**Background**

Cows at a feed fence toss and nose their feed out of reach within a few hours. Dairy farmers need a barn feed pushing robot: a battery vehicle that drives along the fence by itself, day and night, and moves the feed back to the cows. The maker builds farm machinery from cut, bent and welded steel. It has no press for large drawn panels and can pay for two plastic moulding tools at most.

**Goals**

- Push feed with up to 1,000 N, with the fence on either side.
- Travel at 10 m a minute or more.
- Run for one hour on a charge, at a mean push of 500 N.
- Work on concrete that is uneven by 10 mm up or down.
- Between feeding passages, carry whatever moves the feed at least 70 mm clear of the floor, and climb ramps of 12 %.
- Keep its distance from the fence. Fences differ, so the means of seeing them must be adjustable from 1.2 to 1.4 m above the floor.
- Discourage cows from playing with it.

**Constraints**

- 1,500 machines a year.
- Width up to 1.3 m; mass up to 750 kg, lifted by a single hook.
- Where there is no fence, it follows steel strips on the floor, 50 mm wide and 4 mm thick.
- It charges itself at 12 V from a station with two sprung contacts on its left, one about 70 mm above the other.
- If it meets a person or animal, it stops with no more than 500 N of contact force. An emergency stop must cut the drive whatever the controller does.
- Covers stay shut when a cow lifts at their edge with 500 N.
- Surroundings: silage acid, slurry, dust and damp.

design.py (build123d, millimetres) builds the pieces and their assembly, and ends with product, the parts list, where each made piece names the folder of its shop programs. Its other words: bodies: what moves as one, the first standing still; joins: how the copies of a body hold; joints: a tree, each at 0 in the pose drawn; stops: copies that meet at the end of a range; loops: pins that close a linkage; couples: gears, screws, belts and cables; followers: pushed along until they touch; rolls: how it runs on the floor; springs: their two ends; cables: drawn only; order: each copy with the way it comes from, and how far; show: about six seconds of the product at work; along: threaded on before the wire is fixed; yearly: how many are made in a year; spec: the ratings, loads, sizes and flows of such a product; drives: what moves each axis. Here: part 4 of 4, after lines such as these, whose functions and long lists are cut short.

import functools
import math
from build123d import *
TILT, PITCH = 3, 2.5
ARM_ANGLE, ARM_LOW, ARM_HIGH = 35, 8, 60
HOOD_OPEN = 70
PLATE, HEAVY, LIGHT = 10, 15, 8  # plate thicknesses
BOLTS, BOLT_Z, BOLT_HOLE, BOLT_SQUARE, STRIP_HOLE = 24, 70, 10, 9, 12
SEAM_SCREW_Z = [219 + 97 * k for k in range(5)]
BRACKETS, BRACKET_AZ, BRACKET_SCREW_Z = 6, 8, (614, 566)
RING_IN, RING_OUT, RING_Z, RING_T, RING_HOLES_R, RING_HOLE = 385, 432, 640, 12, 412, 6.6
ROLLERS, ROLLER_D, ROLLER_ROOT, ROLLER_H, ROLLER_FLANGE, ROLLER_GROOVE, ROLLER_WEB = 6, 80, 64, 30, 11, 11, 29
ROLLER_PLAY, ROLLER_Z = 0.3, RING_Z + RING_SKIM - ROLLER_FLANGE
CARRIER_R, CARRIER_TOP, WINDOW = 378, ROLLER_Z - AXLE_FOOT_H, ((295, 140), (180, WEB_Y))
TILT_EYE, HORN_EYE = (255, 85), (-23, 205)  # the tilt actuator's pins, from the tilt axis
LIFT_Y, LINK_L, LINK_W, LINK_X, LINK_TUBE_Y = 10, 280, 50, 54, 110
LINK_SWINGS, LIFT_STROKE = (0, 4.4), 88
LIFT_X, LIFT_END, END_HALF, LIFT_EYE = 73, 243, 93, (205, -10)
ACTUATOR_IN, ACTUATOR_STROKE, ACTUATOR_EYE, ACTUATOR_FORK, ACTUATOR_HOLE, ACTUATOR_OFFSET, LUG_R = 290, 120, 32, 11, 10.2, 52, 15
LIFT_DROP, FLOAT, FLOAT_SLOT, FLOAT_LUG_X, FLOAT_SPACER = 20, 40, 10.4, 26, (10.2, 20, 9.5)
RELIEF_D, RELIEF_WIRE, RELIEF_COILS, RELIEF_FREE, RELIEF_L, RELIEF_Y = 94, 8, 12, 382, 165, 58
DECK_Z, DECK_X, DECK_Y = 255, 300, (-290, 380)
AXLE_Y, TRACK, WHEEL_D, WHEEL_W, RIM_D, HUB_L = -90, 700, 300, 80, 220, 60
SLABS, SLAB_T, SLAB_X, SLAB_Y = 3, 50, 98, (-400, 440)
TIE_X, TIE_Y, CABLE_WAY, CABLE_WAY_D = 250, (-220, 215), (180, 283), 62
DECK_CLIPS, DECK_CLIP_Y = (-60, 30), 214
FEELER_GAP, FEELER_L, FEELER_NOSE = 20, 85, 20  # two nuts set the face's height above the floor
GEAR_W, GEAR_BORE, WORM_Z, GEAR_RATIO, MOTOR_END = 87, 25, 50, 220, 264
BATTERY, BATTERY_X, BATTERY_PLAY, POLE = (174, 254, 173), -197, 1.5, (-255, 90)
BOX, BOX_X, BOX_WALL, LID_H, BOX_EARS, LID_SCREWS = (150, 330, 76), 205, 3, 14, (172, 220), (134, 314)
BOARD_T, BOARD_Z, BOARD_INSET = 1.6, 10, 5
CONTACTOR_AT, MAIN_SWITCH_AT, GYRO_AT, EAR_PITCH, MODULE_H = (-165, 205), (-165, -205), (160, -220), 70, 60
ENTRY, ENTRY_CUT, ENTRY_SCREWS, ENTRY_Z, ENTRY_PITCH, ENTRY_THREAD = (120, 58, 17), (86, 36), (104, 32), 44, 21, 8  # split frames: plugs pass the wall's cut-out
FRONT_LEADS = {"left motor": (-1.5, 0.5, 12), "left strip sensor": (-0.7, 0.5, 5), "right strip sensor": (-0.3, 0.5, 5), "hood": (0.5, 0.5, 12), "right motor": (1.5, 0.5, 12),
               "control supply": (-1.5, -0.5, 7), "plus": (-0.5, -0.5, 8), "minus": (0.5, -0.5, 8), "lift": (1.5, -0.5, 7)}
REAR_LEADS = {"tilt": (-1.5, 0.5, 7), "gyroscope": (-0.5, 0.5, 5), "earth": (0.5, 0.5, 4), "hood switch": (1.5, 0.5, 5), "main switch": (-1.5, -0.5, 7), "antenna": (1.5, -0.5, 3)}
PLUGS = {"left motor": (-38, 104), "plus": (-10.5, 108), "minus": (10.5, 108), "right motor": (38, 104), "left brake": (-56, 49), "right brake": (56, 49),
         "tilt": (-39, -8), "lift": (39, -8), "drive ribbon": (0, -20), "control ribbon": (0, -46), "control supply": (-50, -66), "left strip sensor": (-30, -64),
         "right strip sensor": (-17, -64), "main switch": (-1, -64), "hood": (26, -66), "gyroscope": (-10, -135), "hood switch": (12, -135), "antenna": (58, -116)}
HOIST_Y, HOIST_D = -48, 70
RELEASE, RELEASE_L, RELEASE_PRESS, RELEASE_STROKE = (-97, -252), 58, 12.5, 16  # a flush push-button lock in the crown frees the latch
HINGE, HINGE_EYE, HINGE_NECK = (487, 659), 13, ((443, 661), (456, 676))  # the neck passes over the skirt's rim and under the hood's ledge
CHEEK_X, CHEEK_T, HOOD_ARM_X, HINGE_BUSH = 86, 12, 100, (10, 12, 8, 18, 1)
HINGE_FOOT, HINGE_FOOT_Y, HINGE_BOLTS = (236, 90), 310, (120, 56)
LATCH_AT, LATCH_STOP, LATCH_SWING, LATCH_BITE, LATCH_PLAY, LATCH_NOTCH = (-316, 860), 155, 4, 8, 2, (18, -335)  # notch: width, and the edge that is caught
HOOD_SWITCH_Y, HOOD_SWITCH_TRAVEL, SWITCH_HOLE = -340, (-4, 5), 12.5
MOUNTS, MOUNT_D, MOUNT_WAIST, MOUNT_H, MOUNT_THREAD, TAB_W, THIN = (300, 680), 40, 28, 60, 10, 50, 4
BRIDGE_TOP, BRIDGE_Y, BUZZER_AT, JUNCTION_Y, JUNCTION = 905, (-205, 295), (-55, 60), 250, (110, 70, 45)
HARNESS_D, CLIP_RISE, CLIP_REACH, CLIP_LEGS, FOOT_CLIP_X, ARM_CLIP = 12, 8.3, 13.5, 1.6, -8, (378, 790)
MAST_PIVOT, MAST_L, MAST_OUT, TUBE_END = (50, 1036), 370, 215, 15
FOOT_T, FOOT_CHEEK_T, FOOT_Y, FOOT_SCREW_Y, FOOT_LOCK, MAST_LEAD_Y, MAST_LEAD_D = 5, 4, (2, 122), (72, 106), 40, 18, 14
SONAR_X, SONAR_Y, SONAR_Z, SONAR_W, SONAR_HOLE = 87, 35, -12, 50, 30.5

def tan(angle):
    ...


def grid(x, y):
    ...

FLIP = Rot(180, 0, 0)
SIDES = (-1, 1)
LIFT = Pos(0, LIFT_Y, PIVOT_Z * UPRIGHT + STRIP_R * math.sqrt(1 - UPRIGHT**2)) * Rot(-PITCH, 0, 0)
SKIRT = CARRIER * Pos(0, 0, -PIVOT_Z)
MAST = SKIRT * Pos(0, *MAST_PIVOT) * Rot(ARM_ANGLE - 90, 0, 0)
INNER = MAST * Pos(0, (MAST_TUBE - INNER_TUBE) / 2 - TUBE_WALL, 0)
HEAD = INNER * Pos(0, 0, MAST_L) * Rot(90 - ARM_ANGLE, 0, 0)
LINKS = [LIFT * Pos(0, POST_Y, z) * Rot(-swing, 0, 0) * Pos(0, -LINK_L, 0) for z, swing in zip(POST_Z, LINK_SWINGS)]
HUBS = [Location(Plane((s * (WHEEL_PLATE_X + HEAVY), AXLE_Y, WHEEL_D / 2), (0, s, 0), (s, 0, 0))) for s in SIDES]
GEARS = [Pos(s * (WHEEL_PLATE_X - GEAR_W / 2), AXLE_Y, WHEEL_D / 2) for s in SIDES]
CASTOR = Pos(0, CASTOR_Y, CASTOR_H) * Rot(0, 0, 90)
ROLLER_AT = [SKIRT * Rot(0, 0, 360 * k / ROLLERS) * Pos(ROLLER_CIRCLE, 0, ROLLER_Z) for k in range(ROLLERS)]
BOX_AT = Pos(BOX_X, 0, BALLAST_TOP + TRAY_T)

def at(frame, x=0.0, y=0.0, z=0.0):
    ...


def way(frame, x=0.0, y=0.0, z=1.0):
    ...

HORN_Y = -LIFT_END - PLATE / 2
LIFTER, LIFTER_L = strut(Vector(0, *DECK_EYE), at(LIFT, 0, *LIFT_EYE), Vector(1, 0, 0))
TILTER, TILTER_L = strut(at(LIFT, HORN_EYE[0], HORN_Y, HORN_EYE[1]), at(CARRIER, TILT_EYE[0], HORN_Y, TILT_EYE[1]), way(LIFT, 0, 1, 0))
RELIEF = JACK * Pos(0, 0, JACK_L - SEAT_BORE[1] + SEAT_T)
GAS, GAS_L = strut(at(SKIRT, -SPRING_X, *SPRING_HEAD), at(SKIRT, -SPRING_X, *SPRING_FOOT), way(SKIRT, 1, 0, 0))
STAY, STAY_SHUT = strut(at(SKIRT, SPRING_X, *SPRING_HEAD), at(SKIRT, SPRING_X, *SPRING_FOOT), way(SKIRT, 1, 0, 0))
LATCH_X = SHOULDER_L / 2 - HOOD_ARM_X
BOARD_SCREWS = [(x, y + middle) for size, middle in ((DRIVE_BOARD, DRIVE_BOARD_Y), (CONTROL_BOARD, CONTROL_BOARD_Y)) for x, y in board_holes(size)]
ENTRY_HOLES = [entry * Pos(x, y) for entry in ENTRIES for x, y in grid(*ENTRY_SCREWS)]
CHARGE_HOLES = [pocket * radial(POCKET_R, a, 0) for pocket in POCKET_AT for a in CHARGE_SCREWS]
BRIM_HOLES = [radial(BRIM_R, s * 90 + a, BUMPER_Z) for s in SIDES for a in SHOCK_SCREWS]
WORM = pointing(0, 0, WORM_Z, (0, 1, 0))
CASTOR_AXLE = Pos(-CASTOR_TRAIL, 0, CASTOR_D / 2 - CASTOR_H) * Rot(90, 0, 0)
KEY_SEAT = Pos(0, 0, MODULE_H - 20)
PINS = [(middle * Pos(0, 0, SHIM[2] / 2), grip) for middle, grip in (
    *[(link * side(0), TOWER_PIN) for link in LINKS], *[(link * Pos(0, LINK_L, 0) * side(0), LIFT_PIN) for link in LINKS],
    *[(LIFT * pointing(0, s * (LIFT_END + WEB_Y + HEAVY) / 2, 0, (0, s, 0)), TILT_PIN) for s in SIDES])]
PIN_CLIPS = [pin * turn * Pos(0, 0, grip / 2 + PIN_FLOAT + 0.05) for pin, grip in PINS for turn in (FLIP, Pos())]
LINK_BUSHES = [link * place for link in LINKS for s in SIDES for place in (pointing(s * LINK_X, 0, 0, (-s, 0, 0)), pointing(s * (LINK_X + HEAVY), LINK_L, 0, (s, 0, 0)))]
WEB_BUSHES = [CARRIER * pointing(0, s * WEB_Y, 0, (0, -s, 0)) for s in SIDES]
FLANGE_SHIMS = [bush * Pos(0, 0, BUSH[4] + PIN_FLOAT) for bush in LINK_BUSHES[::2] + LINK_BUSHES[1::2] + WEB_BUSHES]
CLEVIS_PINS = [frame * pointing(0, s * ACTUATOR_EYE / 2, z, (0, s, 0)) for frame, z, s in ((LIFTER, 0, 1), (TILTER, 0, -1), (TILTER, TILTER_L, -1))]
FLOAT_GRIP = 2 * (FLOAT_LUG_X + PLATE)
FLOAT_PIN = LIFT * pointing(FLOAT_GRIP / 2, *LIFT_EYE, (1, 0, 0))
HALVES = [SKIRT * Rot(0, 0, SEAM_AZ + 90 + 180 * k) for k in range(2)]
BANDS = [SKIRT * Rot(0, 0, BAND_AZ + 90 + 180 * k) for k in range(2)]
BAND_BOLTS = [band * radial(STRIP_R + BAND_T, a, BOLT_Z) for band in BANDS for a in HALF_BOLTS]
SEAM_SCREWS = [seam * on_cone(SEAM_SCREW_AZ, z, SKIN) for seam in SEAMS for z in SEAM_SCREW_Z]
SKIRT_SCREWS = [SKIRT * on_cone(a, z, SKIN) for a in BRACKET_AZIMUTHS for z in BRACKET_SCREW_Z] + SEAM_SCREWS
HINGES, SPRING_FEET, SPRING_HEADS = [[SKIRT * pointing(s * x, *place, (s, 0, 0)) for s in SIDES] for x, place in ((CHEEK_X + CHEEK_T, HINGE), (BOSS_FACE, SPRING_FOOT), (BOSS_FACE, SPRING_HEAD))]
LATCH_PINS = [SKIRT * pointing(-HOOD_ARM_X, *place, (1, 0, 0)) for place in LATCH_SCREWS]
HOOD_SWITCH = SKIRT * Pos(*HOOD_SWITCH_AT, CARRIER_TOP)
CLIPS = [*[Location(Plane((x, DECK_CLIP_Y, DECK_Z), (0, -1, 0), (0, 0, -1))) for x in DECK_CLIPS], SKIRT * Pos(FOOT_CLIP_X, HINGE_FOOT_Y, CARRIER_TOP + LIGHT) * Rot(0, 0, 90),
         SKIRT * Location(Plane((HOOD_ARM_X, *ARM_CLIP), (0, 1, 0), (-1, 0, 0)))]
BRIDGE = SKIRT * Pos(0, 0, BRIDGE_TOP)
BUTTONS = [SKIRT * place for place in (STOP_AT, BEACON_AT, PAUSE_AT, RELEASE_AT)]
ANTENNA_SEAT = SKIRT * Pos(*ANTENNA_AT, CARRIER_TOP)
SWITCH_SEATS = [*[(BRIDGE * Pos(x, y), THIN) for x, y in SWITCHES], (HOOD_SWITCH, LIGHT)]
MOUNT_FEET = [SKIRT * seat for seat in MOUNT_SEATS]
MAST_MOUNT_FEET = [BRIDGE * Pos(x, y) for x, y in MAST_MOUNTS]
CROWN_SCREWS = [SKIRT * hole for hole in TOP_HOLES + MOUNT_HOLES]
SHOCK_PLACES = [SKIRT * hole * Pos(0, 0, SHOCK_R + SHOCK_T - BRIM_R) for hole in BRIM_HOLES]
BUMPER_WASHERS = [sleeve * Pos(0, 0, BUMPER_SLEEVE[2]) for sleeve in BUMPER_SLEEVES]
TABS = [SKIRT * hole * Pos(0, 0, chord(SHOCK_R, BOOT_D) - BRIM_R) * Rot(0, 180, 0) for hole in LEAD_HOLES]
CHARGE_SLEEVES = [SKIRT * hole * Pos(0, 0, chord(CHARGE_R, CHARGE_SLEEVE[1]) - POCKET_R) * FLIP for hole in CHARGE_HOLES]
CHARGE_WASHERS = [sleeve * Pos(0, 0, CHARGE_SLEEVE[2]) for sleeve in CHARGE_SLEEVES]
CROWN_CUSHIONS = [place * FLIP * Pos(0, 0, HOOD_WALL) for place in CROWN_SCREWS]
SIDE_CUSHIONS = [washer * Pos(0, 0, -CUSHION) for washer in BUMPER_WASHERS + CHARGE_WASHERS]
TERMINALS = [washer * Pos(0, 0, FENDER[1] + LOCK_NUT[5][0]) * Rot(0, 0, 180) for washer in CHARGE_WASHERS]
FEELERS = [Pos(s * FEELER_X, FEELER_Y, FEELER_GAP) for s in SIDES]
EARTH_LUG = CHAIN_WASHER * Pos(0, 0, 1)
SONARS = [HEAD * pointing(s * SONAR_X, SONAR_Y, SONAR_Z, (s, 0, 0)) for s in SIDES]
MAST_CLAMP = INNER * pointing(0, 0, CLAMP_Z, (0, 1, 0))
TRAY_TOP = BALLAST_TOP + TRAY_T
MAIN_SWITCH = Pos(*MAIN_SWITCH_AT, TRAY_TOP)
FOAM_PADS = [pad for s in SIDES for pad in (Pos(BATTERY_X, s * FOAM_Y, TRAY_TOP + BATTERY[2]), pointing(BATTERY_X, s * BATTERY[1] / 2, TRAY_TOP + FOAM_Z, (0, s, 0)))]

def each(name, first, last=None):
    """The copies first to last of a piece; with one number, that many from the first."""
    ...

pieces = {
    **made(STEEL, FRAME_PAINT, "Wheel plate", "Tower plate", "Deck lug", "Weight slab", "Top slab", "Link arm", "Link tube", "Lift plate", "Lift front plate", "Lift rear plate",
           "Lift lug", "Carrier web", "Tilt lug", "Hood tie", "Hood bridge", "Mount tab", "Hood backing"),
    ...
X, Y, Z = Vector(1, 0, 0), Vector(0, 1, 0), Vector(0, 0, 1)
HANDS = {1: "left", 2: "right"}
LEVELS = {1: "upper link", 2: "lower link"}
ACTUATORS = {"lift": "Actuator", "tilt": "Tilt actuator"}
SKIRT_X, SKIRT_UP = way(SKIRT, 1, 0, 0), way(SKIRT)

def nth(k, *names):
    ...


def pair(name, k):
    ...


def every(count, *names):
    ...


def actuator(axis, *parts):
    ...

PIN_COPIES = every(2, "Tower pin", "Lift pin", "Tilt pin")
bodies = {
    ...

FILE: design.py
    "skirt": ["Skirt ring-1"] + each("Ring bracket", BRACKETS) + every(2, "Cone half", "Seam strap", "Skirt foot", "Floor strip", "Clamp band") + each("Seam nut", len(SEAM_SCREWS))
    + every(BOLTS, "Band bolt", "Band nut") + each("Skirt screw", len(SKIRT_SCREWS)),
    "hood": nth(1, "Hood", "Hood bridge", "Hood tie", "Hood backing", "Buzzer", "Pulse generator", "Hoist cover", "Stop button body", "Beacon", "Pause button", "Release body", "Mast foot", "Lead grommet")
    + every(2, "Hood arm", "Arm boss", "Hinge bush", "Generator screw", "Generator nut", "Bumper switch", "Bumper half", "Shock strip", "Weld tab", "Lead boot", "Charging block", "Charging strip", "Ring terminal", "Mast cheek", "Mast mount")
    + every(4, "Mount tab", "Rubber mount", "Mount bolt", "Mast mount bolt", "Hood screw", "Foot screw", "Foot nut", "Switch nut", "Charging screw", "Charging sleeve", "Charging washer", "Terminal nut", "Charging nut")
    + every(8, "Hood sleeve", "Crown cushion") + each("Hood washer", 6) + every(len(BRIM_HOLES), "Shock washer", "Bumper screw", "Bumper sleeve", "Bumper washer", "Bumper nut") + each("Pivot screw", 5, 8)
    + each("Side cushion", len(SIDE_CUSHIONS)) + each("Panel nut", 5) + nth(4, "Cable clip", "Clip screw"),
    "release": ["Release plunger-1"],
    "latch": ["Hood latch-1"],
    "hood switch": ["Hood switch plunger-1"],
    "main switch": ["Main switch key-1"],
    "gas spring": ["Gas spring tube-1"],
    "gas spring rod": ["Gas spring rod-1"],
    "stay": ["Hood stay-1"],
    "stop button": ["Stop button head-1"],
    "sensor arm": ["Mast tube-1"] + every(2, "Mast sleeve", "Mast bolt", "Arm nut") + pair("Arm washer", 1) + pair("Arm washer", 3),
    "arm extension": nth(1, "Inner tube", "Clinch nut", "Mast clamp bolt") + every(2, "Head sleeve", "Head bolt") + pair("Arm nut", 2) + pair("Arm washer", 2) + pair("Arm washer", 4),
    "sensor head": nth(1, "Sonar bracket", "Head cover") + every(2, "Head cheek", "Ultrasonic sensor", "Cover screw") + pair("Sensor nut", 3),
}


def seam_nuts(k):
    return each("Seam nut", (k - 1) * len(SEAM_SCREW_Z) + 1, k * len(SEAM_SCREW_Z))


def joined(how, firsts, seconds):
    return [[a, b, how] for a in firsts for b in seconds]


joins = [
    *joined("weld", ["Deck-1"], every(2, "Wheel plate", "Tower plate") + nth(1, "Cross plate", "Castor pad", "Deck lug", "Jack nut")),
    *joined("weld", ["Cross plate-1"], each("Wheel plate", 2)),
    *joined("weld", ["Tower cap-1"], each("Tower plate", 2)),
    *[join for k in LEVELS for join in joined("weld", nth(k, "Link tube"), pair("Link arm", k))],
    *joined("weld", each("Lift plate", 2), nth(1, "Lift front plate", "Lift rear plate", "Spring bridge")),
    *joined("weld", each("Lift lug", 2), ["Lift front plate-1"]),
    *joined("weld", ["Carrier plate-1"], each("Carrier web", 2) + ["Tilt lug-1"]),
    *joined("weld", ["Skirt ring-1"], each("Ring bracket", BRACKETS)),
    # Each seam strap is welded to one half and takes the other's screws, so that either half comes off sideways.
    *[join for k in (1, 2) for join in joined("weld", nth(k, "Cone half"), nth(k, "Skirt foot") + nth(3 - k, "Seam strap")) + joined("weld", nth(k, "Seam strap"), seam_nuts(k))],
    ["Bumper half-1", "Bumper half-2", "weld"],  # trimmed to the brim as moulded, and butt-welded with hot gas
    *[[f"Hood arm-{1 if x < 0 else 2}", f"Mount tab-{k}", "weld"] for k, (x, _) in enumerate(grid(*MOUNTS), 1)],
    *joined("weld", ["Hinge foot-1"], each("Hinge cheek", 2)),
    *joined("weld", nth(1, "Hood bridge", "Hood tie"), each("Hood arm", 2)),
    *[[*nth(k, *names), "weld"] for k in (1, 2) for names in (("Hinge cheek", "Cheek boss"), ("Hood arm", "Arm boss"), ("Shock strip", "Weld tab"))],
    *joined("weld", ["Mast foot-1"], each("Mast cheek", 2)),
    *joined("weld", ["Sonar bracket-1"], each("Head cheek", 2)),
    *[join for k in HANDS for join in joined("press", nth(k, "Wheel shaft"), pair("Hub bearing inner ring", k))],
    *[[*nth(k, "Bearing housing", "Shaft seal"), "press"] for k in HANDS],
    *[join for k in range(1, ROLLERS + 1) for join in joined("press", nth(k, "Roller"), pair("Roller bearing outer ring", k))],
    *[join for k in range(1, 5) for join in joined("press", nth(k, "Link arm"), pair("Pivot bush", k))],
    *[[f"Carrier web-{k}", f"Pivot bush-{8 + k}", "press"] for k in (1, 2)],
    *[[*nth(k, "Hood arm", "Hinge bush"), "press"] for k in (1, 2)],
    *joined("press", ["Battery tray-1"], each("Tray stud", 6)),
    *joined("press", ["Box tray-1"], each("Tray stud", 7, 12)),
    *[[*nth(k, "Bumper half", "Lead boot"), "press"] for k in (1, 2)],
    ["Inner tube-1", "Clinch nut-1", "press"],
    *[[*nth(k, "Bearing housing", "Bore circlip"), "snap"] for k in HANDS],
    *[join for k, pin in enumerate(PIN_COPIES, 1) for join in joined("snap", [pin], pair("Pin circlip", k))],
    *joined("clamp", ["Battery-1"], nth(1, "Battery fuse", "Pole clamp")),
    *joined("glue", ["Battery strap-1"], each("Foam pad", 4)),
    ["Deck-1", "Way bush-1", "press"],
    ["Top slab-2", "Way bush-2", "press"],
    ["Hood-1", "Hoist cover-1", "press"],
]


# Axes

def joint(kind, name, on, moves, place, axis, **more):
    return {"name": name, "type": kind, "on": on, "moves": moves, "at": tuple(place), "axis": tuple(axis), **more}


def hinge(name, on, place, axis, **more):
    return joint("hinge", name, on, name, place, axis, **more)


TILT_STROKE = round((at(LIFT * Rot(0, TILT, 0), TILT_EYE[0], HORN_Y, TILT_EYE[1]) - at(TILTER)).length - TILTER_L, 1)
ARM_RANGE, STOP_TRAVEL = (ARM_LOW - ARM_ANGLE, ARM_HIGH - ARM_ANGLE), 5

joints = [
    *[hinge(f"{hand} wheel", "frame", at(HUBS[k - 1]), -X) for k, hand in HANDS.items()],
    *[hinge(f"{hand} rotor", "frame", at(GEARS[k - 1] * WORM), Y) for k, hand in HANDS.items()],
    hinge("castor fork", "frame", at(CASTOR), Z),
    hinge("castor wheel", "castor fork", at(CASTOR * CASTOR_AXLE), -X),
    hinge("lift actuator", "frame", at(LIFTER), X),
    joint("slide", "lift", "lift actuator", "lift rod", at(LIFTER, z=LIFTER_L), way(LIFTER), range=(-LIFT_DROP, LIFT_STROKE), after={"float.slide": 0}),
    *[hinge(level, "frame", at(LINKS[k - 1]), X) for k, level in LEVELS.items()],
    hinge("lift frame", "upper link", at(LINKS[0], 0, LINK_L), X),
    joint("turn-slide", "float", "lift frame", "float pin", at(LIFT, 0, *LIFT_EYE), -way(LIFT), about=tuple(X), range={"slide": (0, FLOAT)}, holds_by="load"),
    hinge("tilt actuator", "lift frame", at(TILTER), way(LIFT, 0, 1, 0)),
    joint("slide", "tilt", "tilt actuator", "tilt rod", at(TILTER, z=TILTER_L), way(TILTER), range=(0, TILT_STROKE)),
    hinge("carrier", "lift frame", at(LIFT), way(LIFT, 0, 1, 0)),
    hinge("skirt", "carrier", at(SKIRT, z=RING_Z), SKIRT_UP),
    *[hinge(f"roller {k + 1}", "carrier", at(roller), SKIRT_UP) for k, roller in enumerate(ROLLER_AT)],
    hinge("hood", "carrier", at(SKIRT, 0, *HINGE), -SKIRT_X, range=(0, HOOD_OPEN), after={"release": RELEASE_PRESS}, holds_by=["Gas spring tube-1", "Gas spring rod-1"]),
    hinge("latch", "hood", at(SKIRT, LATCH_X, *LATCH_AT), -SKIRT_X, range=(0, LATCH_SWING)),
    joint("slide", "release", "hood", "release", at(BUTTONS[3]), -way(BUTTONS[3]), range=(0, RELEASE_PRESS), holds_by="hand"),
    joint("slide", "hood switch", "carrier", "hood switch", at(HOOD_SWITCH), SKIRT_UP, range=HOOD_SWITCH_TRAVEL),
    hinge("main switch", "frame", at(MAIN_SWITCH * KEY_SEAT), Z, range=(0, 90), holds_by=["Main switch body-1", "Main switch key-1"]),
    hinge("gas spring", "hood", at(GAS), SKIRT_X),
    joint("slide", "gas spring rod", "gas spring", "gas spring rod", at(GAS, z=GAS_L), way(GAS)),
    hinge("stay", "hood", at(STAY), SKIRT_X),
    joint("slide", "stop button", "hood", "stop button", at(BUTTONS[0]), -way(BUTTONS[0]), range=(0, STOP_TRAVEL), holds_by=["Stop button body-1", "Stop button head-1"]),
    hinge("sensor arm", "hood", at(MAST), SKIRT_X, range=ARM_RANGE, holds_by=["Mast cheek-1", "Mast tube-1"]),
    joint("slide", "arm extension", "sensor arm", "arm extension", at(INNER), way(INNER), range=(0, MAST_OUT), holds_by=["Mast tube-1", "Inner tube-1"]),
    hinge("sensor head", "arm extension", at(HEAD), -SKIRT_X, range=ARM_RANGE, holds_by=["Head cheek-1", "Inner tube-1"]),
]
loops = [
    {"between": ["lower link", "lift frame"], "at": tuple(at(LINKS[1], 0, LINK_L)), "axis": tuple(X)},
    {"between": ["lift rod", "float pin"], "at": tuple(at(LIFTER, z=LIFTER_L)), "axis": tuple(X)},
    {"between": ["tilt rod", "carrier"], "at": tuple(at(TILTER, z=TILTER_L)), "axis": tuple(way(LIFT, 0, 1, 0))},
    {"between": ["gas spring rod", "carrier"], "at": tuple(at(GAS, z=GAS_L)), "axis": tuple(SKIRT_X)},
    {"between": ["stay", "carrier"], "type": "slot", "at": tuple(at(STAY, z=STAY_SHUT)), "axis": tuple(SKIRT_X), "along": tuple(way(STAY))},
]
stops = [
    {"joint": "hood", "at": 0, "between": ["Hood arm-1", "Rubber stop-1"]},
    {"joint": "hood", "at": HOOD_OPEN, "between": ["Hood stay-1", "Pivot screw-4"]},
    *[{"joint": "latch", "at": end, "between": ["Hood latch-1", "Pivot screw-8"]} for end in (0, LATCH_SWING)],
    *[{"joint": "float.slide", "at": end, "between": ["Float pin-1", "Lift lug-1"]} for end in (0, FLOAT)],
    *[{"joint": "main switch", "at": end, "between": ["Main switch key-1", "Main switch body-1"]} for end in (0, 90)],
    {"joint": "stop button", "at": STOP_TRAVEL, "between": ["Stop button head-1", "Stop button body-1"]},
    *[{"joint": "sensor arm", "at": end, "between": ["Mast bolt-2", "Mast cheek-1"]} for end in ARM_RANGE],
    *[{"joint": "arm extension", "at": end, "between": ["Mast clamp bolt-1", "Mast tube-1"]} for end in (0, MAST_OUT)],
    *[{"joint": "sensor head", "at": end, "between": ["Head bolt-2", "Head cheek-1"]} for end in ARM_RANGE],
]
followers = [{"joint": "hood switch", "between": ["Hood switch plunger-1", "Hood arm-2"], "toward": 1},
             {"joint": "latch", "between": ["Hood latch-1", "Release plunger-1"], "toward": -1}]
springs = [{"copy": "Relief spring-1", "from": ["frame", tuple(at(RELIEF))], "to": ["lift frame", tuple(at(RELIEF, z=RELIEF_L))]}]
couples = [
    *[{"follows": f"{hand} rotor", "drive": f"{hand} wheel", "ratio": GEAR_RATIO, "between": nth(k, "Motor rotor", "Gearbox output"), "unit": True} for k, hand in HANDS.items()],
    # The rollers idle on fixed axles inside the ring, like planets on a carrier that stands still
    *[{"follows": f"roller {k}", "drive": "skirt", "between": [f"Roller-{k}", "Skirt ring-1"], "friction": True, "planet": True, "ratio": 2 * RING_IN / ROLLER_ROOT} for k in range(1, ROLLERS + 1)],
]
# 200 W at 2600 rpm is 0.73 N m; through 220:1 at 58 % it gives 93 N m and 11.8 rpm, which is 186 mm/s.
drives = [
    *[{"joint": f"{hand} wheel", "by": nth(k, "Motor stator", "Motor rotor"), "rated": 93, "peak": 186, "speed": 71, "brake": True} for k, hand in HANDS.items()],
    # An actuator has no brake: its screw locks itself
    *[{"joint": axis, "by": actuator(axis, "housing", "rod"), "rated": 3000, "peak": 3000, "speed": 8, "brake": True} for axis in ACTUATORS],
]


# Wiring
# Battery rail: 12 V 55 Ah, fused 80 A at the plus pole, to the contactor's input in 16 mm2. The keyed main switch parts the battery's minus with one pole and the charging strips' plus with the other: with the key out nothing is live, even on the charger.
# Drive rail: 12 V 55 A from the contactor, and back to the main switch, in 16 mm2 with lugs on the Drive board's two M5 terminals; the fuse bears the 98 A of all peaks for a minute.
# Control rail: 12 V 3 A, fused 20 A at the plus pole, in 2.5 mm2 by way of the contactor's two spare studs to the Control board, which makes 3.3 V 1 A; that cable also holds the coil's two cores.
# Charging: 14.4 V 10 A from the two charging strips, through the hood harness, the main switch (2 x 2.5 mm2) and the Control board's relay, back along the control rail; a diode behind the switch wakes the controller when the battery is flat.
# Wheel motors, 21 A each and 42 A peak: a MOSFET bridge with current sense each on the Drive board, 2 x 4 mm2 on an XT60 plug; 6 x 0.5 mm2 in the same cable take brake and encoder to a plug of their own.
# The two wheel bridges freewheel through their transistors, switch half a period apart, and share six polymer capacitors that bear 21 A of ripple; each sheds its 2.5 W through a pad into the box.
# Brakes, 0.9 A each: fused 5 A on the Drive board, through its brake relay and a transistor each; a suppressor diode lets them fall in quickly.
# Lift and tilt actuators, 6 A each: fused 15 A, a MOSFET bridge with current sense each on the Drive board, 2 x 1.5 mm2, with the Hall feedback in the same cable.
# Strip sensors, gyroscope, hood switch: one cable each to the Control board, where no two plugs are alike; nor are those of the two actuators. The antenna's coax ends on the radio module.
# A ribbon joins the two boards through optocouplers, so that their grounds meet only at the main switch; it also brings both ends of the stop circuit to the brake relay's coil.
# Hood harness, 18 cores and an earth, from the Control board to the terminals in the pulse generator: from there go the ultrasonic sensors, bumper switches, buttons, beacon, buzzer and shock strips.
# Shock circuit: generator, strip, cow, floor, earth chain, and back by the harness's earth core, which passes the boards by.
# The generator takes its 12 V 0.2 A from the stop circuit, behind hood switch and stop button: either of them, or the key, cuts it whatever the controller does.
# Stop circuit: the coils of contactor and brake relay get their plus through hood switch, stop button and both bumper switches, and their minus through the second contacts of stop button
# and hood switch and the controller's transistor. Either side cuts the drive rail and the brakes' current. The bumper switches' second contacts go to the controller, which compares the sides.
# The controller can't bridge the bumper switches. A blocked machine raises its alarm; only while a hand holds the pause button does its second contact bridge them, to steer it free by phone.

def via(body, frame, *points):
    return [(body, at(frame, *point)) for point in points]


def fixed(*points):
    return via("frame", Pos(), *points)


def in_hood(*points):
    return via("hood", SKIRT, *points)


def cable(d, *stretches, finish="black rubber"):
    """A cable through its corners, which are rounded to a radius of a little over three diameters."""
    corners = [corner for stretch in stretches for corner in stretch]
    ways = [(b[1] - a[1]).normalized() for a, b in zip(corners, corners[1:])]
    through = [(*corners[0], ways[0])]
    for (body, point), before, after in zip(corners[1:], ways, ways[1:]):
        back = 3.2 * d * tan(before.get_angle(after) / 2)
        through += [(body, point - before * back, before), (body, point + after * back, after)] if back > 0.3 else [(body, point, after)]
    through.append((*corners[-1], ways[-1]))
    return {"d": d, "finish": finish, "through": [[body, tuple(point), tuple(toward)] for body, point, toward in through]}


def lead_at(name):
    """Which end of the box a lead enters, and its x and z there."""
    s, (column, row, _) = (1, FRONT_LEADS[name]) if name in FRONT_LEADS else (-1, REAR_LEADS[name])
    return s, column * ENTRY_PITCH, ENTRY_Z + row * ENTRY_PITCH


def to_plug(name, level):
    return via("frame", BOX_AT, (*PLUGS[name], level), (*PLUGS[name], BOARD_Z + BOARD_T + 4))

def into_box(name, out, *stretches):
    """A lead along its stretches to a corner that lies out beyond its entry frame, through that, and on to its plug or terminal."""
    s, x, z = lead_at(name)
    wall = s * BOX[1] / 2
    entry = via("frame", BOX_AT, (x, wall + s * (ENTRY[2] + out), z), (x, wall - s * 12, z))
    if name in ("plus", "minus"):
        inside = via("frame", BOX_AT, (*PLUGS[name], BOARD_Z + BOARD_T + 8))
    elif name == "earth":
        inside = via("frame", BOX_AT, (x, -wall, z))  # straight across, to where the hood harness comes in
    else:
        inside = to_plug(name, z) if z > ENTRY_Z else via("frame", BOX_AT, (math.copysign(62 if s > 0 else 40, x), wall - s * 40, ENTRY_Z)) + to_plug(name, ENTRY_Z)
    return cable({**FRONT_LEADS, **REAR_LEADS}[name][2], *stretches, entry, inside, finish={"plus": "red rubber", "earth": "green rubber"}.get(name, "black rubber"))


def brake_branch(hand):
    """The cores of brake and encoder part from the motor's cable behind the entry frame."""
    _, x, z = lead_at(f"{hand} motor")
    return cable(4, via("frame", BOX_AT, (x, BOX[1] / 2, z), (x, BOX[1] / 2 - 20, z)), to_plug(f"{hand} brake", ENTRY_Z + 12))


def in_way(x, y, *heights):
    return fixed(*[(CABLE_WAY[0] + x, CABLE_WAY[1] + y, z) for z in heights])


def under_junction(x, y, level):
    return in_hood((x, JUNCTION_Y + y, BRIDGE_TOP - THIN - JUNCTION[2]), (x, JUNCTION_Y + y, level))


def behind_junction(x, run):
    return in_hood((x, JUNCTION_Y - JUNCTION[1] / 2, JUNCTION_Z), (x, JUNCTION_Y - JUNCTION[1] / 2 - run, JUNCTION_Z))


def up_to(place, depth, run=25):
    return via("hood", place, (0, 0, -depth - run), (0, 0, -depth))


def sonar_cable(s):
    """Its loop under the bridge pays out as the arm is drawn out."""
    return cable(4, behind_junction(s * 16, 105), in_hood((s * 10, 110, 750), (s * 10, 70, 750), (s * 2, MAST_LEAD_Y, 885), (s * 2, MAST_LEAD_Y, 1026)),
                 via("sensor arm", MAST, (s * 4, -11, -8)), via("arm extension", INNER, (s * 4, -11, MAST_L)),
                 via("sensor head", HEAD, (s * 4, 11, 21), (s * 4, 42, -2), (s * 35, SONAR_Y, SONAR_Z), (s * (SONAR_X - 18), SONAR_Y, SONAR_Z)))


LOW_ROW, HIGH_ROW = (TRAY_TOP + lead_at(name)[2] for name in ("plus", "hood"))
POLE_Z, MODULE_TOP, JUNCTION_Z = TRAY_TOP + BATTERY[2] + 15, TRAY_TOP + MODULE_H, BRIDGE_TOP - 25
FOOT_CLIP_Z = CARRIER_TOP + LIGHT + CLIP_RISE
cables = [
    cable(8, fixed((POLE[0] + 6, POLE[1] + 51, POLE_Z), (POLE[0] + 6, 172, POLE_Z), (-175, CONTACTOR_AT[1], 530), (-175, CONTACTOR_AT[1], MODULE_TOP)), finish="red rubber"),
    cable(5, fixed((POLE[0] - 7, POLE[1] + 51, POLE_Z), (POLE[0] - 7, 165, POLE_Z), (-222, CONTACTOR_AT[1], 468), (CONTACTOR_AT[0] - 24, CONTACTOR_AT[1], 468)), finish="red rubber"),
    into_box("plus", 35, fixed((-155, CONTACTOR_AT[1], MODULE_TOP), (-155, CONTACTOR_AT[1], 508), (-110, 325, 508), (110, 325, 508), (194, 230, 508))),
    cable(8, fixed((POLE[0], -POLE[1] - 25, POLE_Z), (POLE[0], -170, POLE_Z), (-240, MAIN_SWITCH_AT[1], 462), (MAIN_SWITCH_AT[0] - 24, MAIN_SWITCH_AT[1], 462))),
    into_box("minus", 35, fixed((MAIN_SWITCH_AT[0] + 24, MAIN_SWITCH_AT[1] - 8, 462), (-110, MAIN_SWITCH_AT[1] - 8, 462), (-135, -165, POLE_Z), (-135, 160, POLE_Z), (-125, 225, 525),
                                (-100, 345, 525), (130, 345, 525), (216, 230, 525))),
    cable(5, fixed((MAIN_SWITCH_AT[0] + 24, MAIN_SWITCH_AT[1] + 8, 462), (-122, MAIN_SWITCH_AT[1] + 8, 462), (-148, -160, POLE_Z), (-148, 150, POLE_Z), (-215, 170, 500),
                   (-215, CONTACTOR_AT[1], 455), (CONTACTOR_AT[0] - 24, CONTACTOR_AT[1], 455))),
    into_box("control supply", 30, fixed((CONTACTOR_AT[0] + 24, CONTACTOR_AT[1], LOW_ROW), (-110, CONTACTOR_AT[1], LOW_ROW), (-80, 312, LOW_ROW), (110, 312, LOW_ROW))),
    into_box("left motor", 30, via("frame", GEARS[0] * WORM, (0, 0, MOTOR_END), (0, 0, DECK_CLIP_Y - AXLE_Y)),
             fixed((-95, DECK_CLIP_Y, DECK_Z - CLIP_RISE), (60, DECK_CLIP_Y, DECK_Z - CLIP_RISE), (120, DECK_CLIP_Y + 10, 215)), in_way(-15, 6, 205, HIGH_ROW)),
    into_box("right motor", 30, via("frame", GEARS[1] * WORM, (0, 0, MOTOR_END), (0, 0, DECK_CLIP_Y - AXLE_Y)), in_way(15, 6, 200, HIGH_ROW)),
    *[brake_branch(hand) for hand in HANDS.values()],
    *[into_box(f"{HANDS[k + 1]} strip sensor", 25, via("frame", FEELERS[k], (0, 0, FEELER_L + 8), (0, 0, 192)), fixed((90 + 10 * s, 195 - 10 * s, 212)), in_way(7 * s, -15, 212, HIGH_ROW))
      for k, s in enumerate(SIDES)],
    into_box("lift", 30, via("lift actuator", LIFTER, (-ACTUATOR_OFFSET, 0, 14), (-ACTUATOR_OFFSET, 0, -12)), fixed((70, 265, 278), (70, 265, 435), (150, 335, 435), (240, 320, LOW_ROW))),
    into_box("tilt", 50, via("tilt actuator", TILTER, (-ACTUATOR_OFFSET, 0, 14), (-ACTUATOR_OFFSET, 0, -12), (-ACTUATOR_OFFSET, 60, -12)),
             via("lift frame", LIFT, (100, -200, 150), (100, -200, 20), (100, -60, 0)), fixed((120, -60, 540), (173, -225, 530))),
    into_box("gyroscope", 22, fixed((GYRO_AT[0] + 15, GYRO_AT[1] - 18, TRAY_TOP + 12), (GYRO_AT[0] + 15, GYRO_AT[1] - 40, TRAY_TOP + 12), (194, GYRO_AT[1] - 40, HIGH_ROW))),
    into_box("hood switch", 40, via("carrier", HOOD_SWITCH, (0, 0, -36), (0, 0, -75)), fixed((180, -375, 500), (250, -320, HIGH_ROW))),
    into_box("main switch", 88, fixed((MAIN_SWITCH_AT[0], MAIN_SWITCH_AT[1] - 22, LOW_ROW), (MAIN_SWITCH_AT[0], -270, LOW_ROW))),
    into_box("antenna", 30, via("carrier", ANTENNA_SEAT, (0, 0, -18), (0, 0, -60), (40, -150, -60)), fixed((345, -60, 470), (340, 60, LOW_ROW), (310, 60, LOW_ROW), (300, -212, LOW_ROW))),
    into_box("earth", 100, via("frame", EARTH_LUG, (21.8, 0, 2.8), (60, 0, 2.8)), fixed((80, -305, 235), (80, -305, HIGH_ROW))),
    cable(1, via("frame", BOX_AT, *[(*PLUGS[name], BOARD_Z + z) for name, z in (("drive ribbon", 8), ("drive ribbon", 22), ("control ribbon", 22), ("control ribbon", 8))]), finish="grey plastic"),
    # The harness's loop for the hinge lies between the cheeks, well inside the skirt's rim.
    into_box("hood", 50, in_hood((30, JUNCTION_Y + JUNCTION[1] / 2, JUNCTION_Z), (30, 320, JUNCTION_Z), *[(HOOD_ARM_X - CLIP_RISE, ARM_CLIP[0], ARM_CLIP[1] + z) for z in (55, -55)], (60, 240, 735)),
             via("carrier", SKIRT, (-68, 240, 715), (-68, HINGE_FOOT_Y, FOOT_CLIP_Z), (40, HINGE_FOOT_Y, FOOT_CLIP_Z), (50, 115, 665), (170, 105, 655), (170, -10, 595)),
             fixed((255, -10, 555), (230, 232, 555))),
    *[cable(5, under_junction(lane, -15, 835), in_hood(*bends), up_to(seat, 36, 34)) for (seat, _), lane, bends in zip(SWITCH_SEATS, (-12, 0), ([(-70, 120, 835), (-70, -130, 835)], []))],
    cable(4, behind_junction(-34, 40), in_hood((BUZZER_AT[0], 120, JUNCTION_Z + 8), (BUZZER_AT[0], BUZZER_AT[1] + 18, JUNCTION_Z + 8))),
    *[cable(5, behind_junction(lane, 25), in_hood((lane + 35, 110, JUNCTION_Z), (lane + 35, -220, JUNCTION_Z)), up_to(button, depth)) for lane, button, depth in zip((24, 31, 38), BUTTONS[:3], (47, 30, 30))],
    *[cable(5, under_junction(-34, y, z), via("hood", terminal, (55, 0, 50), (55, 0, 2.8), (21.8, 0, 2.8))) for y, z, terminal in zip((0, 22), (832, 818), TERMINALS[::2])],
    *[cable(4, under_junction(s * 18, 22, 800), in_hood((s * 200, 150, 770)), via("hood", tab, (0, 0, 200), (0, 0, 9))) for s, tab in zip(SIDES, TABS)],
    *[sonar_cable(s) for s in SIDES],
]


# Order of assembly

def put(copies, toward=None, travel=60):
    step = {"put": [copies] if isinstance(copies, str) else copies}
    return step if toward is None else {**step, "from": tuple(toward), "travel": travel}


def lead(copy, *moves):
    """Brings a copy in by several moves, given from its place outward."""
    return {"put": [copy], "path": [tuple(move) for move in moves]}


def each_along(name, places, travel=60, first=1):
    """Puts each copy in along its own axis."""
    return [put(f"{name}-{k}", way(place), travel) for k, place in enumerate(places, first)]


def group(name, *steps):
    return {"group": name, "steps": list(steps)}


def hub_steps(k):
    out, key = way(HUBS[k - 1]), way(HUBS[k - 1], 0, 1, 0)
    inner, outer = [nth(n, "Hub bearing inner ring", "Hub bearing outer ring") for n in (2 * k - 1, 2 * k)]
    return [
        group(f"shaft {k}", put(f"Wheel shaft-{k}"), put(inner, -out, 130), put(f"Bearing spacer-{k}", out, 130), put(outer, out, 130)),
        group(f"hub {k}", put(f"Bearing housing-{k}"), put(f"@shaft {k}", -out, 190), put(f"Bore circlip-{k}", -out, 110), put(f"Shaft seal-{k}", out, 100),
              put(f"Seal sleeve-{k}", out, 100), put(pair("Key", k), key, 20)),
        put(f"@hub {k}", out, 120),
        put(nth(k, "Gearbox case", "Gearbox output", "Motor stator", "Motor rotor", "Motor brake", "Motor encoder"), -out, 100),
        put(each("Hub screw", 4 * k - 3, 4 * k), out, 100),
        put(nth(k, "Wheel centre", "Tyre"), out, 100), *[put(copy, out) for copy in nth(k, "Wheel end plate", "Wheel lock washer", "Wheel bolt")],
    ]


def link_steps(k):
    bushes = [put(f"Pivot bush-{n + 1}", way(LINK_BUSHES[n]), 20) for n in range(4 * k - 4, 4 * k)]
    return [group(LEVELS[k], put(f"Link tube-{k}"), put(f"Link arm-{2 * k - 1}", -X), put(f"Link arm-{2 * k}", X), *bushes), put(f"@{LEVELS[k]}", Y, 200)]


def pin_steps(*numbers):
    """Each pin goes in once the shims are slid in beside its bushes' flanges."""
    steps = []
    for k in numbers:
        pin, grip = PINS[k - 1]
        shims = [n for n, shim in enumerate(FLANGE_SHIMS, len(PINS) + 1) if (at(shim) - at(pin)).length < grip / 2]
        steps += [put(f"Shim pack-{n}", Y if k < 5 else -way(LIFT)) for n in shims]
        steps += [put(PIN_COPIES[k - 1], way(pin), grip + 20), put(f"Shim pack-{k}", way(pin), 10), *each_along("Pin circlip", PIN_CLIPS[2 * k - 2:2 * k], 10, 2 * k - 1)]
    return steps


def clevis_steps(k):
    pin, place = (f"Clevis pin-{k}", CLEVIS_PINS[k - 1]) if k <= len(CLEVIS_PINS) else ("Float pin-1", FLOAT_PIN)
    return [put(pin, way(place), FLOAT_GRIP + 10 if k <= len(CLEVIS_PINS) else 2 * FLOAT_GRIP), put(f"Clevis clip-{k}", way(place, 0, 1, 0), 20)]


def roller_steps(k):
    low, high = [nth(n, "Roller bearing inner ring", "Roller bearing outer ring") for n in (2 * k - 1, 2 * k)]
    inward = (at(SKIRT, z=ROLLER_Z) - at(ROLLER_AT[k - 1])).normalized()
    return [group(f"roller {k}", put(f"Roller-{k}"), put(low, -SKIRT_UP), put(f"Roller spacer-{k}", SKIRT_UP), put(high, SKIRT_UP), put(f"Roller axle-{k}", -SKIRT_UP)), lead(f"@roller {k}", inward * 15, SKIRT_UP * 100)]


def clip_steps(*numbers):
    return [put(copy, way(CLIPS[k - 1]), 20) for k in numbers for copy in nth(k, "Cable clip", "Clip screw")]


def bolt_steps(name, k):
    """The pivot and lock bolts of the arm's foot (1) or head (2)."""
    return [put(pair("Arm washer", k), SKIRT_X, 20), put(each(name, 2), SKIRT_X, 70), put(pair("Arm washer", k + 2), -SKIRT_X, 20), put(pair("Arm nut", k), -SKIRT_X, 20)]


def half_steps(k):
    out = way(HALVES[k - 1], 0, -1, 0)
    return group(f"skirt half {k}", put(f"Cone half-{k}"), put(f"Skirt foot-{k}", -SKIRT_UP), put(f"Seam strap-{3 - k}", -SKIRT_UP, 100), put(seam_nuts(3 - k), -SKIRT_UP, 15)), out


(first_half, _), (second_half, second_out) = half_steps(1), half_steps(2)
order = [
    put("Deck-1"), put(each("Wheel plate", 2), -Z), put("Cross plate-1", -Z, 200), put("Castor pad-1", -Z), put(each("Tower plate", 2), Z), put("Tower cap-1", Z), put(nth(1, "Deck lug", "Jack nut"), Z),
    put("Hoisting eye-1", Z), put("Way bush-1", -Z), *clip_steps(1, 2), *hub_steps(1), *hub_steps(2),
    put(nth(1, "Castor plate", "Castor fork", "Castor wheel"), -Z), put(each("Castor bolt", 4), -Z, 260),
    group("strip sensors", put("Strip sensor bracket-1"), put(each("Strip sensor", 2), -Z), put(each("Sensor nut", 2), -Z, 70), put(pair("Sensor nut", 2), Z)),
    put("@strip sensors", -Z), put(each("Bracket bolt", 2), -Z), *[put(copy, -Y) for copy in ("Earth chain-1", "Chain washer-1", "Ring terminal-3", "Chain bolt-1")],
    *link_steps(2), *link_steps(1), *pin_steps(1, 2),
    # The relief spring goes in slack, with its jack run back and the links swung up; the jack is run home once the float pin is in.
    put("Spring jack-1", -Z, 260), *[lead(copy, Z * 40, Y * 200) for copy in ("Spring seat-1", "Relief spring-1", "Spring seat-2")],
    put(actuator("lift", "housing", "motor", "rod"), Z), *clevis_steps(1),
    group("lift frame", put("Lift front plate-1"), put(each("Lift plate", 2), -Y), put(each("Lift lug", 2), -Y), put("Spring bridge-1", Z), put("Lift rear plate-1", -Y)), put("@lift frame", way(LIFT), 600),
    *pin_steps(3, 4), put(each("Float spacer", 2), -Y), *clevis_steps(4), put("Spring nut-1", Z), put("Spring screw-1", Z, 110),
    *[put(nth(k, "Weight slab") + nth(k + SLABS - 1, "Weight slab"), Z, 650) for k in range(1, SLABS)], put(each("Top slab", 2), Z, 650), put("Way bush-2", Z),
    group("battery tray", put("Battery tray-1"), put(each("Tray stud", 6), -Z)), group("box tray", put("Box tray-1"), put(each("Tray stud", 7, 12), -Z)),
    put("@battery tray", Z, 500), put("@box tray", Z, 500), put(each("Tie washer", 4), Z), put(each("Tie bolt", 4), Z, 220), put(each("Tie nut", 4), -Z),
    group("box", put("Box base-1"), put(each("Heat pad", 2), Z, 100), put(nth(1, "Drive board", "Control board"), Z, 100), put(each("Board screw", len(BOARD_SCREWS)), Z, 100)),
    put("@box", Z, 500), put("Front entry frame-1", Y), put("Rear entry frame-1", -Y), *each_along("Entry screw", ENTRY_HOLES, 30),
    put(nth(1, "Battery", "Contactor", "Gyroscope"), Z, 500), put(nth(1, "Main switch body", "Main switch key"), Z, 500),
    group("battery strap", put("Battery strap-1"), *each_along("Foam pad", [pad * FLIP for pad in FOAM_PADS], 200)), put("@battery strap", Z, 250), put(each("Tray nut", 12), Z, 250), put(nth(1, "Battery fuse", "Pole clamp"), Z),
    put("Box lid-1", Z), put(each("Lid screw", 4), Z),
    group("carrier", put("Carrier plate-1"), put(each("Carrier web", 2), -SKIRT_UP), put("Tilt lug-1", SKIRT_UP), *each_along("Pivot bush", WEB_BUSHES, 30, 9),
          put(nth(1, "Hood switch body", "Hood switch plunger"), SKIRT_UP), put(["Switch nut-5", "Antenna-1"], SKIRT_UP), put(each("Switch nut", 6, 7), -SKIRT_UP)), put("@carrier", SKIRT_UP, 350),
    *pin_steps(5, 6), group("ring", put("Skirt ring-1"), put(each("Ring bracket", BRACKETS), -SKIRT_UP)), put("@ring", SKIRT_UP, 400),
    *[step for k in range(1, ROLLERS + 1) for step in roller_steps(k)],
    put(each("Roller washer", ROLLERS), SKIRT_UP), put(each("Roller bolt", ROLLERS), SKIRT_UP),
    *[lead(copy, SKIRT_UP * -20, way(roller, 1, 0, 0) * 200) for k, roller in enumerate(ROLLER_AT, 1) for copy in (f"Roller washer-{k + ROLLERS}", f"Roller nut-{k}")],
    put(actuator("tilt", "housing", "motor", "rod"), way(TILTER, -1, 0, 0), 80), *clevis_steps(2), *clevis_steps(3),
    first_half, second_half,
    group("skirt", put("@skirt half 1"), put("@skirt half 2", second_out, 100), *each_along("Skirt screw", SEAM_SCREWS, 30, len(SKIRT_SCREWS) - len(SEAM_SCREWS) + 1),
          *[put(f"{name}-{k}", way(band, 0, -1, 0), 100) for name in ("Floor strip", "Clamp band") for k, band in enumerate(BANDS, 1)],
          *each_along("Band bolt", BAND_BOLTS, 40), *each_along("Band nut", [bolt * FLIP for bolt in BAND_BOLTS], 30)),
    put("@skirt", SKIRT_UP, 950), *each_along("Skirt screw", SKIRT_SCREWS[:-len(SEAM_SCREWS)], 30),
    group("hinge", put("Hinge foot-1"), put(each("Hinge cheek", 2), SKIRT_UP), *each_along("Cheek boss", SPRING_FEET), *clip_steps(3)),
    put("@hinge", SKIRT_UP, 100), put(each("Hinge foot bolt", 4) + each("Rubber stop", 2), SKIRT_UP),
    group("hood frame", put("Hood bridge-1"), *[put(f"Hood arm-{k}", SKIRT_X * s) for k, s in enumerate(SIDES, 1)], put("Hood tie-1", way(SKIRT, 0, 1, 0), 150), *each_along("Arm boss", SPRING_HEADS),
          put(each("Mount tab", 4), SKIRT_UP), *each_along("Hinge bush", [place * FLIP for place in HINGES], 20), *clip_steps(4),
          *each_along("Rubber mount", MOUNT_FEET), *each_along("Mount bolt", [foot * FLIP for foot in MOUNT_FEET], 30),
          put(each("Bumper switch", 2), SKIRT_UP), put(["Switch nut-1", "Switch nut-3"], SKIRT_UP, 90), put(["Switch nut-2", "Switch nut-4"] + nth(1, "Buzzer", "Pulse generator"), -SKIRT_UP),
          put(each("Generator screw", 2) + ["Panel nut-5"], SKIRT_UP), put(each("Generator nut", 2), -SKIRT_UP)),
    # Stay and gas strut are pinned with the hinged frame swung open, where the strut has its free length; the latch then holds the bare frame shut.
    put("@hood frame", SKIRT_UP, 350), *each_along("Pivot screw", HINGES, 30),
    lead("Hood latch-1", way(SKIRT, 0, -1, 0) * (LATCH_BITE + 3), SKIRT_UP * 350), *each_along("Pivot screw", LATCH_PINS, 30, 7),
    put(nth(1, "Gas spring tube", "Gas spring rod"), -SKIRT_X), put("Hood stay-1", SKIRT_X), *each_along("Pivot screw", SPRING_FEET + SPRING_HEADS, 30, 3),
    group("mast foot", put("Mast foot-1"), put(each("Mast cheek", 2), SKIRT_UP), put("Lead grommet-1", SKIRT_UP, 100)),
    *[group(f"shock strip {k}", put(f"Shock strip-{k}"), put(f"Weld tab-{k}", SKIRT_X * -s)) for k, s in enumerate(SIDES, 1)],
    group("backing", put("Hood backing-1"), put(each("Mast mount", 2), -SKIRT_UP), put(pair("Mast mount bolt", 1), SKIRT_UP)),
    group("hood", put("Hood-1"), *[put(f"Bumper half-{k}", SKIRT_X * s, 100) for k, s in enumerate(SIDES, 1)],
          *each_along("Hood sleeve", CROWN_SCREWS, 20), *each_along("Crown cushion", CROWN_CUSHIONS, 20), put("@backing", -SKIRT_UP, 400), put("@mast foot", SKIRT_UP), put(each("Hood washer", 2), SKIRT_UP),
          put(each("Foot screw", 4), SKIRT_UP, 100), put(each("Foot nut", 4), -SKIRT_UP),
          put(nth(1, "Stop button body", "Stop button head"), way(BUTTONS[0])), put("Beacon-1", way(BUTTONS[1])), put("Pause button-1", way(BUTTONS[2])),
          put(nth(1, "Release body", "Release plunger"), way(BUTTONS[3]), 80), *each_along("Panel nut", [button * FLIP for button in BUTTONS]),
          *each_along("Lead boot", [tab * FLIP for tab in TABS]), *[put(f"@shock strip {k}", SKIRT_X * s, 100) for k, s in enumerate(SIDES, 1)],
          *each_along("Bumper sleeve", SHOCK_PLACES), put(each("Charging block", 2), -SKIRT_X), *each_along("Charging sleeve", CHARGE_SLEEVES), *each_along("Side cushion", SIDE_CUSHIONS),
          *each_along("Shock washer", SHOCK_PLACES), *each_along("Bumper screw", SHOCK_PLACES), *each_along("Bumper washer", BUMPER_WASHERS, 200), *each_along("Bumper nut", BUMPER_WASHERS, 200),
          put(each("Charging strip", 2), -SKIRT_X),
          *each_along("Charging screw", [SKIRT * hole for hole in CHARGE_HOLES], 100), *each_along("Charging washer", CHARGE_WASHERS), *each_along("Terminal nut", CHARGE_WASHERS),
          *each_along("Ring terminal", TERMINALS[::2]), *each_along("Charging nut", TERMINALS)),
    put("@hood", SKIRT_UP, 400), *each_along("Hood washer", CROWN_SCREWS[4:], 20, 3), *each_along("Hood screw", CROWN_SCREWS[4:], 30),
    # The mast mounts' lower bolts pass the hoisting hole; they are tightened from under the bridge, with the hood swung open.
    *[lead(copy, SKIRT_UP * -20, at(BRIDGE, 0, HOIST_Y) - at(foot), SKIRT_UP * 200) for copy, foot in zip(pair("Mast mount bolt", 2), MAST_MOUNT_FEET)], put("Hoist cover-1", SKIRT_UP),
    group("inner tube", put("Inner tube-1"), lead("Clinch nut-1", way(MAST_CLAMP) * -5, way(INNER) * -40)),
    group("sensor arm", put("Mast tube-1"), put("@inner tube", way(INNER), 280), put("Mast clamp bolt-1", way(MAST_CLAMP)),
          put(each("Mast sleeve", 2), -way(MAST), 70), put(each("Head sleeve", 2), way(MAST), 60)),
    put("@sensor arm", SKIRT_UP, 100), *bolt_steps("Mast bolt", 1),
    group("sensor head", put("Sonar bracket-1"), put(each("Head cheek", 2), -SKIRT_UP), *each_along("Ultrasonic sensor", SONARS, 30, 1),
          *each_along("Sensor nut", [place * FLIP for place in SONARS], 22, 5)),
    put("@sensor head", SKIRT_UP, 80), *bolt_steps("Head bolt", 2),
    put("Head cover-1", SKIRT_UP), put(each("Cover screw", 2), -SKIRT_UP, 20),
]

PUSH, SKIRT_TURN = 370, 30
product = {
    "name": "Barn feed pusher",
    "yearly": 1500,
    "pieces": pieces,
    "bodies": bodies,
    "joins": joins,
    "joints": joints,
    "loops": loops,
    "stops": stops,
    "followers": followers,
    "springs": springs,
    "couples": couples,
    "drives": drives,
    "rolls": {"along": tuple(Y), "wheels": [["left wheel", "Tyre-1"], ["right wheel", "Tyre-2"], ["castor wheel", "Castor wheel-1"]]},
    "cables": cables,
    "order": order,
    "show": [
        {"move": {"lift": -LIFT_DROP, "float.slide": LIFT_DROP}, "seconds": 0.4},
        {"move": {"roll": PUSH, "skirt": SKIRT_TURN}, "seconds": 2, "steady": True},
        {"move": {"lift": 0, "float.slide": 0}, "seconds": 0.3},
        {"move": {"lift": LIFT_STROKE, "float.slide": 0}, "seconds": 1},
        {"move": {"tilt": TILT_STROKE}, "seconds": 0.8},
        {"move": {"lift": 0, "float.slide": 0}, "seconds": 1},
        {"move": {"roll": 2 * PUSH, "skirt": 0}, "seconds": 2, "steady": True},
    ],
    "spec": {
        "size": (1245, 1235, None), "grams": 635000, "volts": 12, "watts": 400, "run_hours": 1,
        "loads": [{"on": "Skirt foot-2", "newtons": 1000, "way": (0.5, -0.85, 0)},  # feed against the skirt
                  {"on": "Hoisting eye-1", "newtons": 6300, "way": (0, 0, 1)},
                  *[{"joint": f"{hand} wheel", "newton_metres": 186} for hand in HANDS.values()]],
    },
}
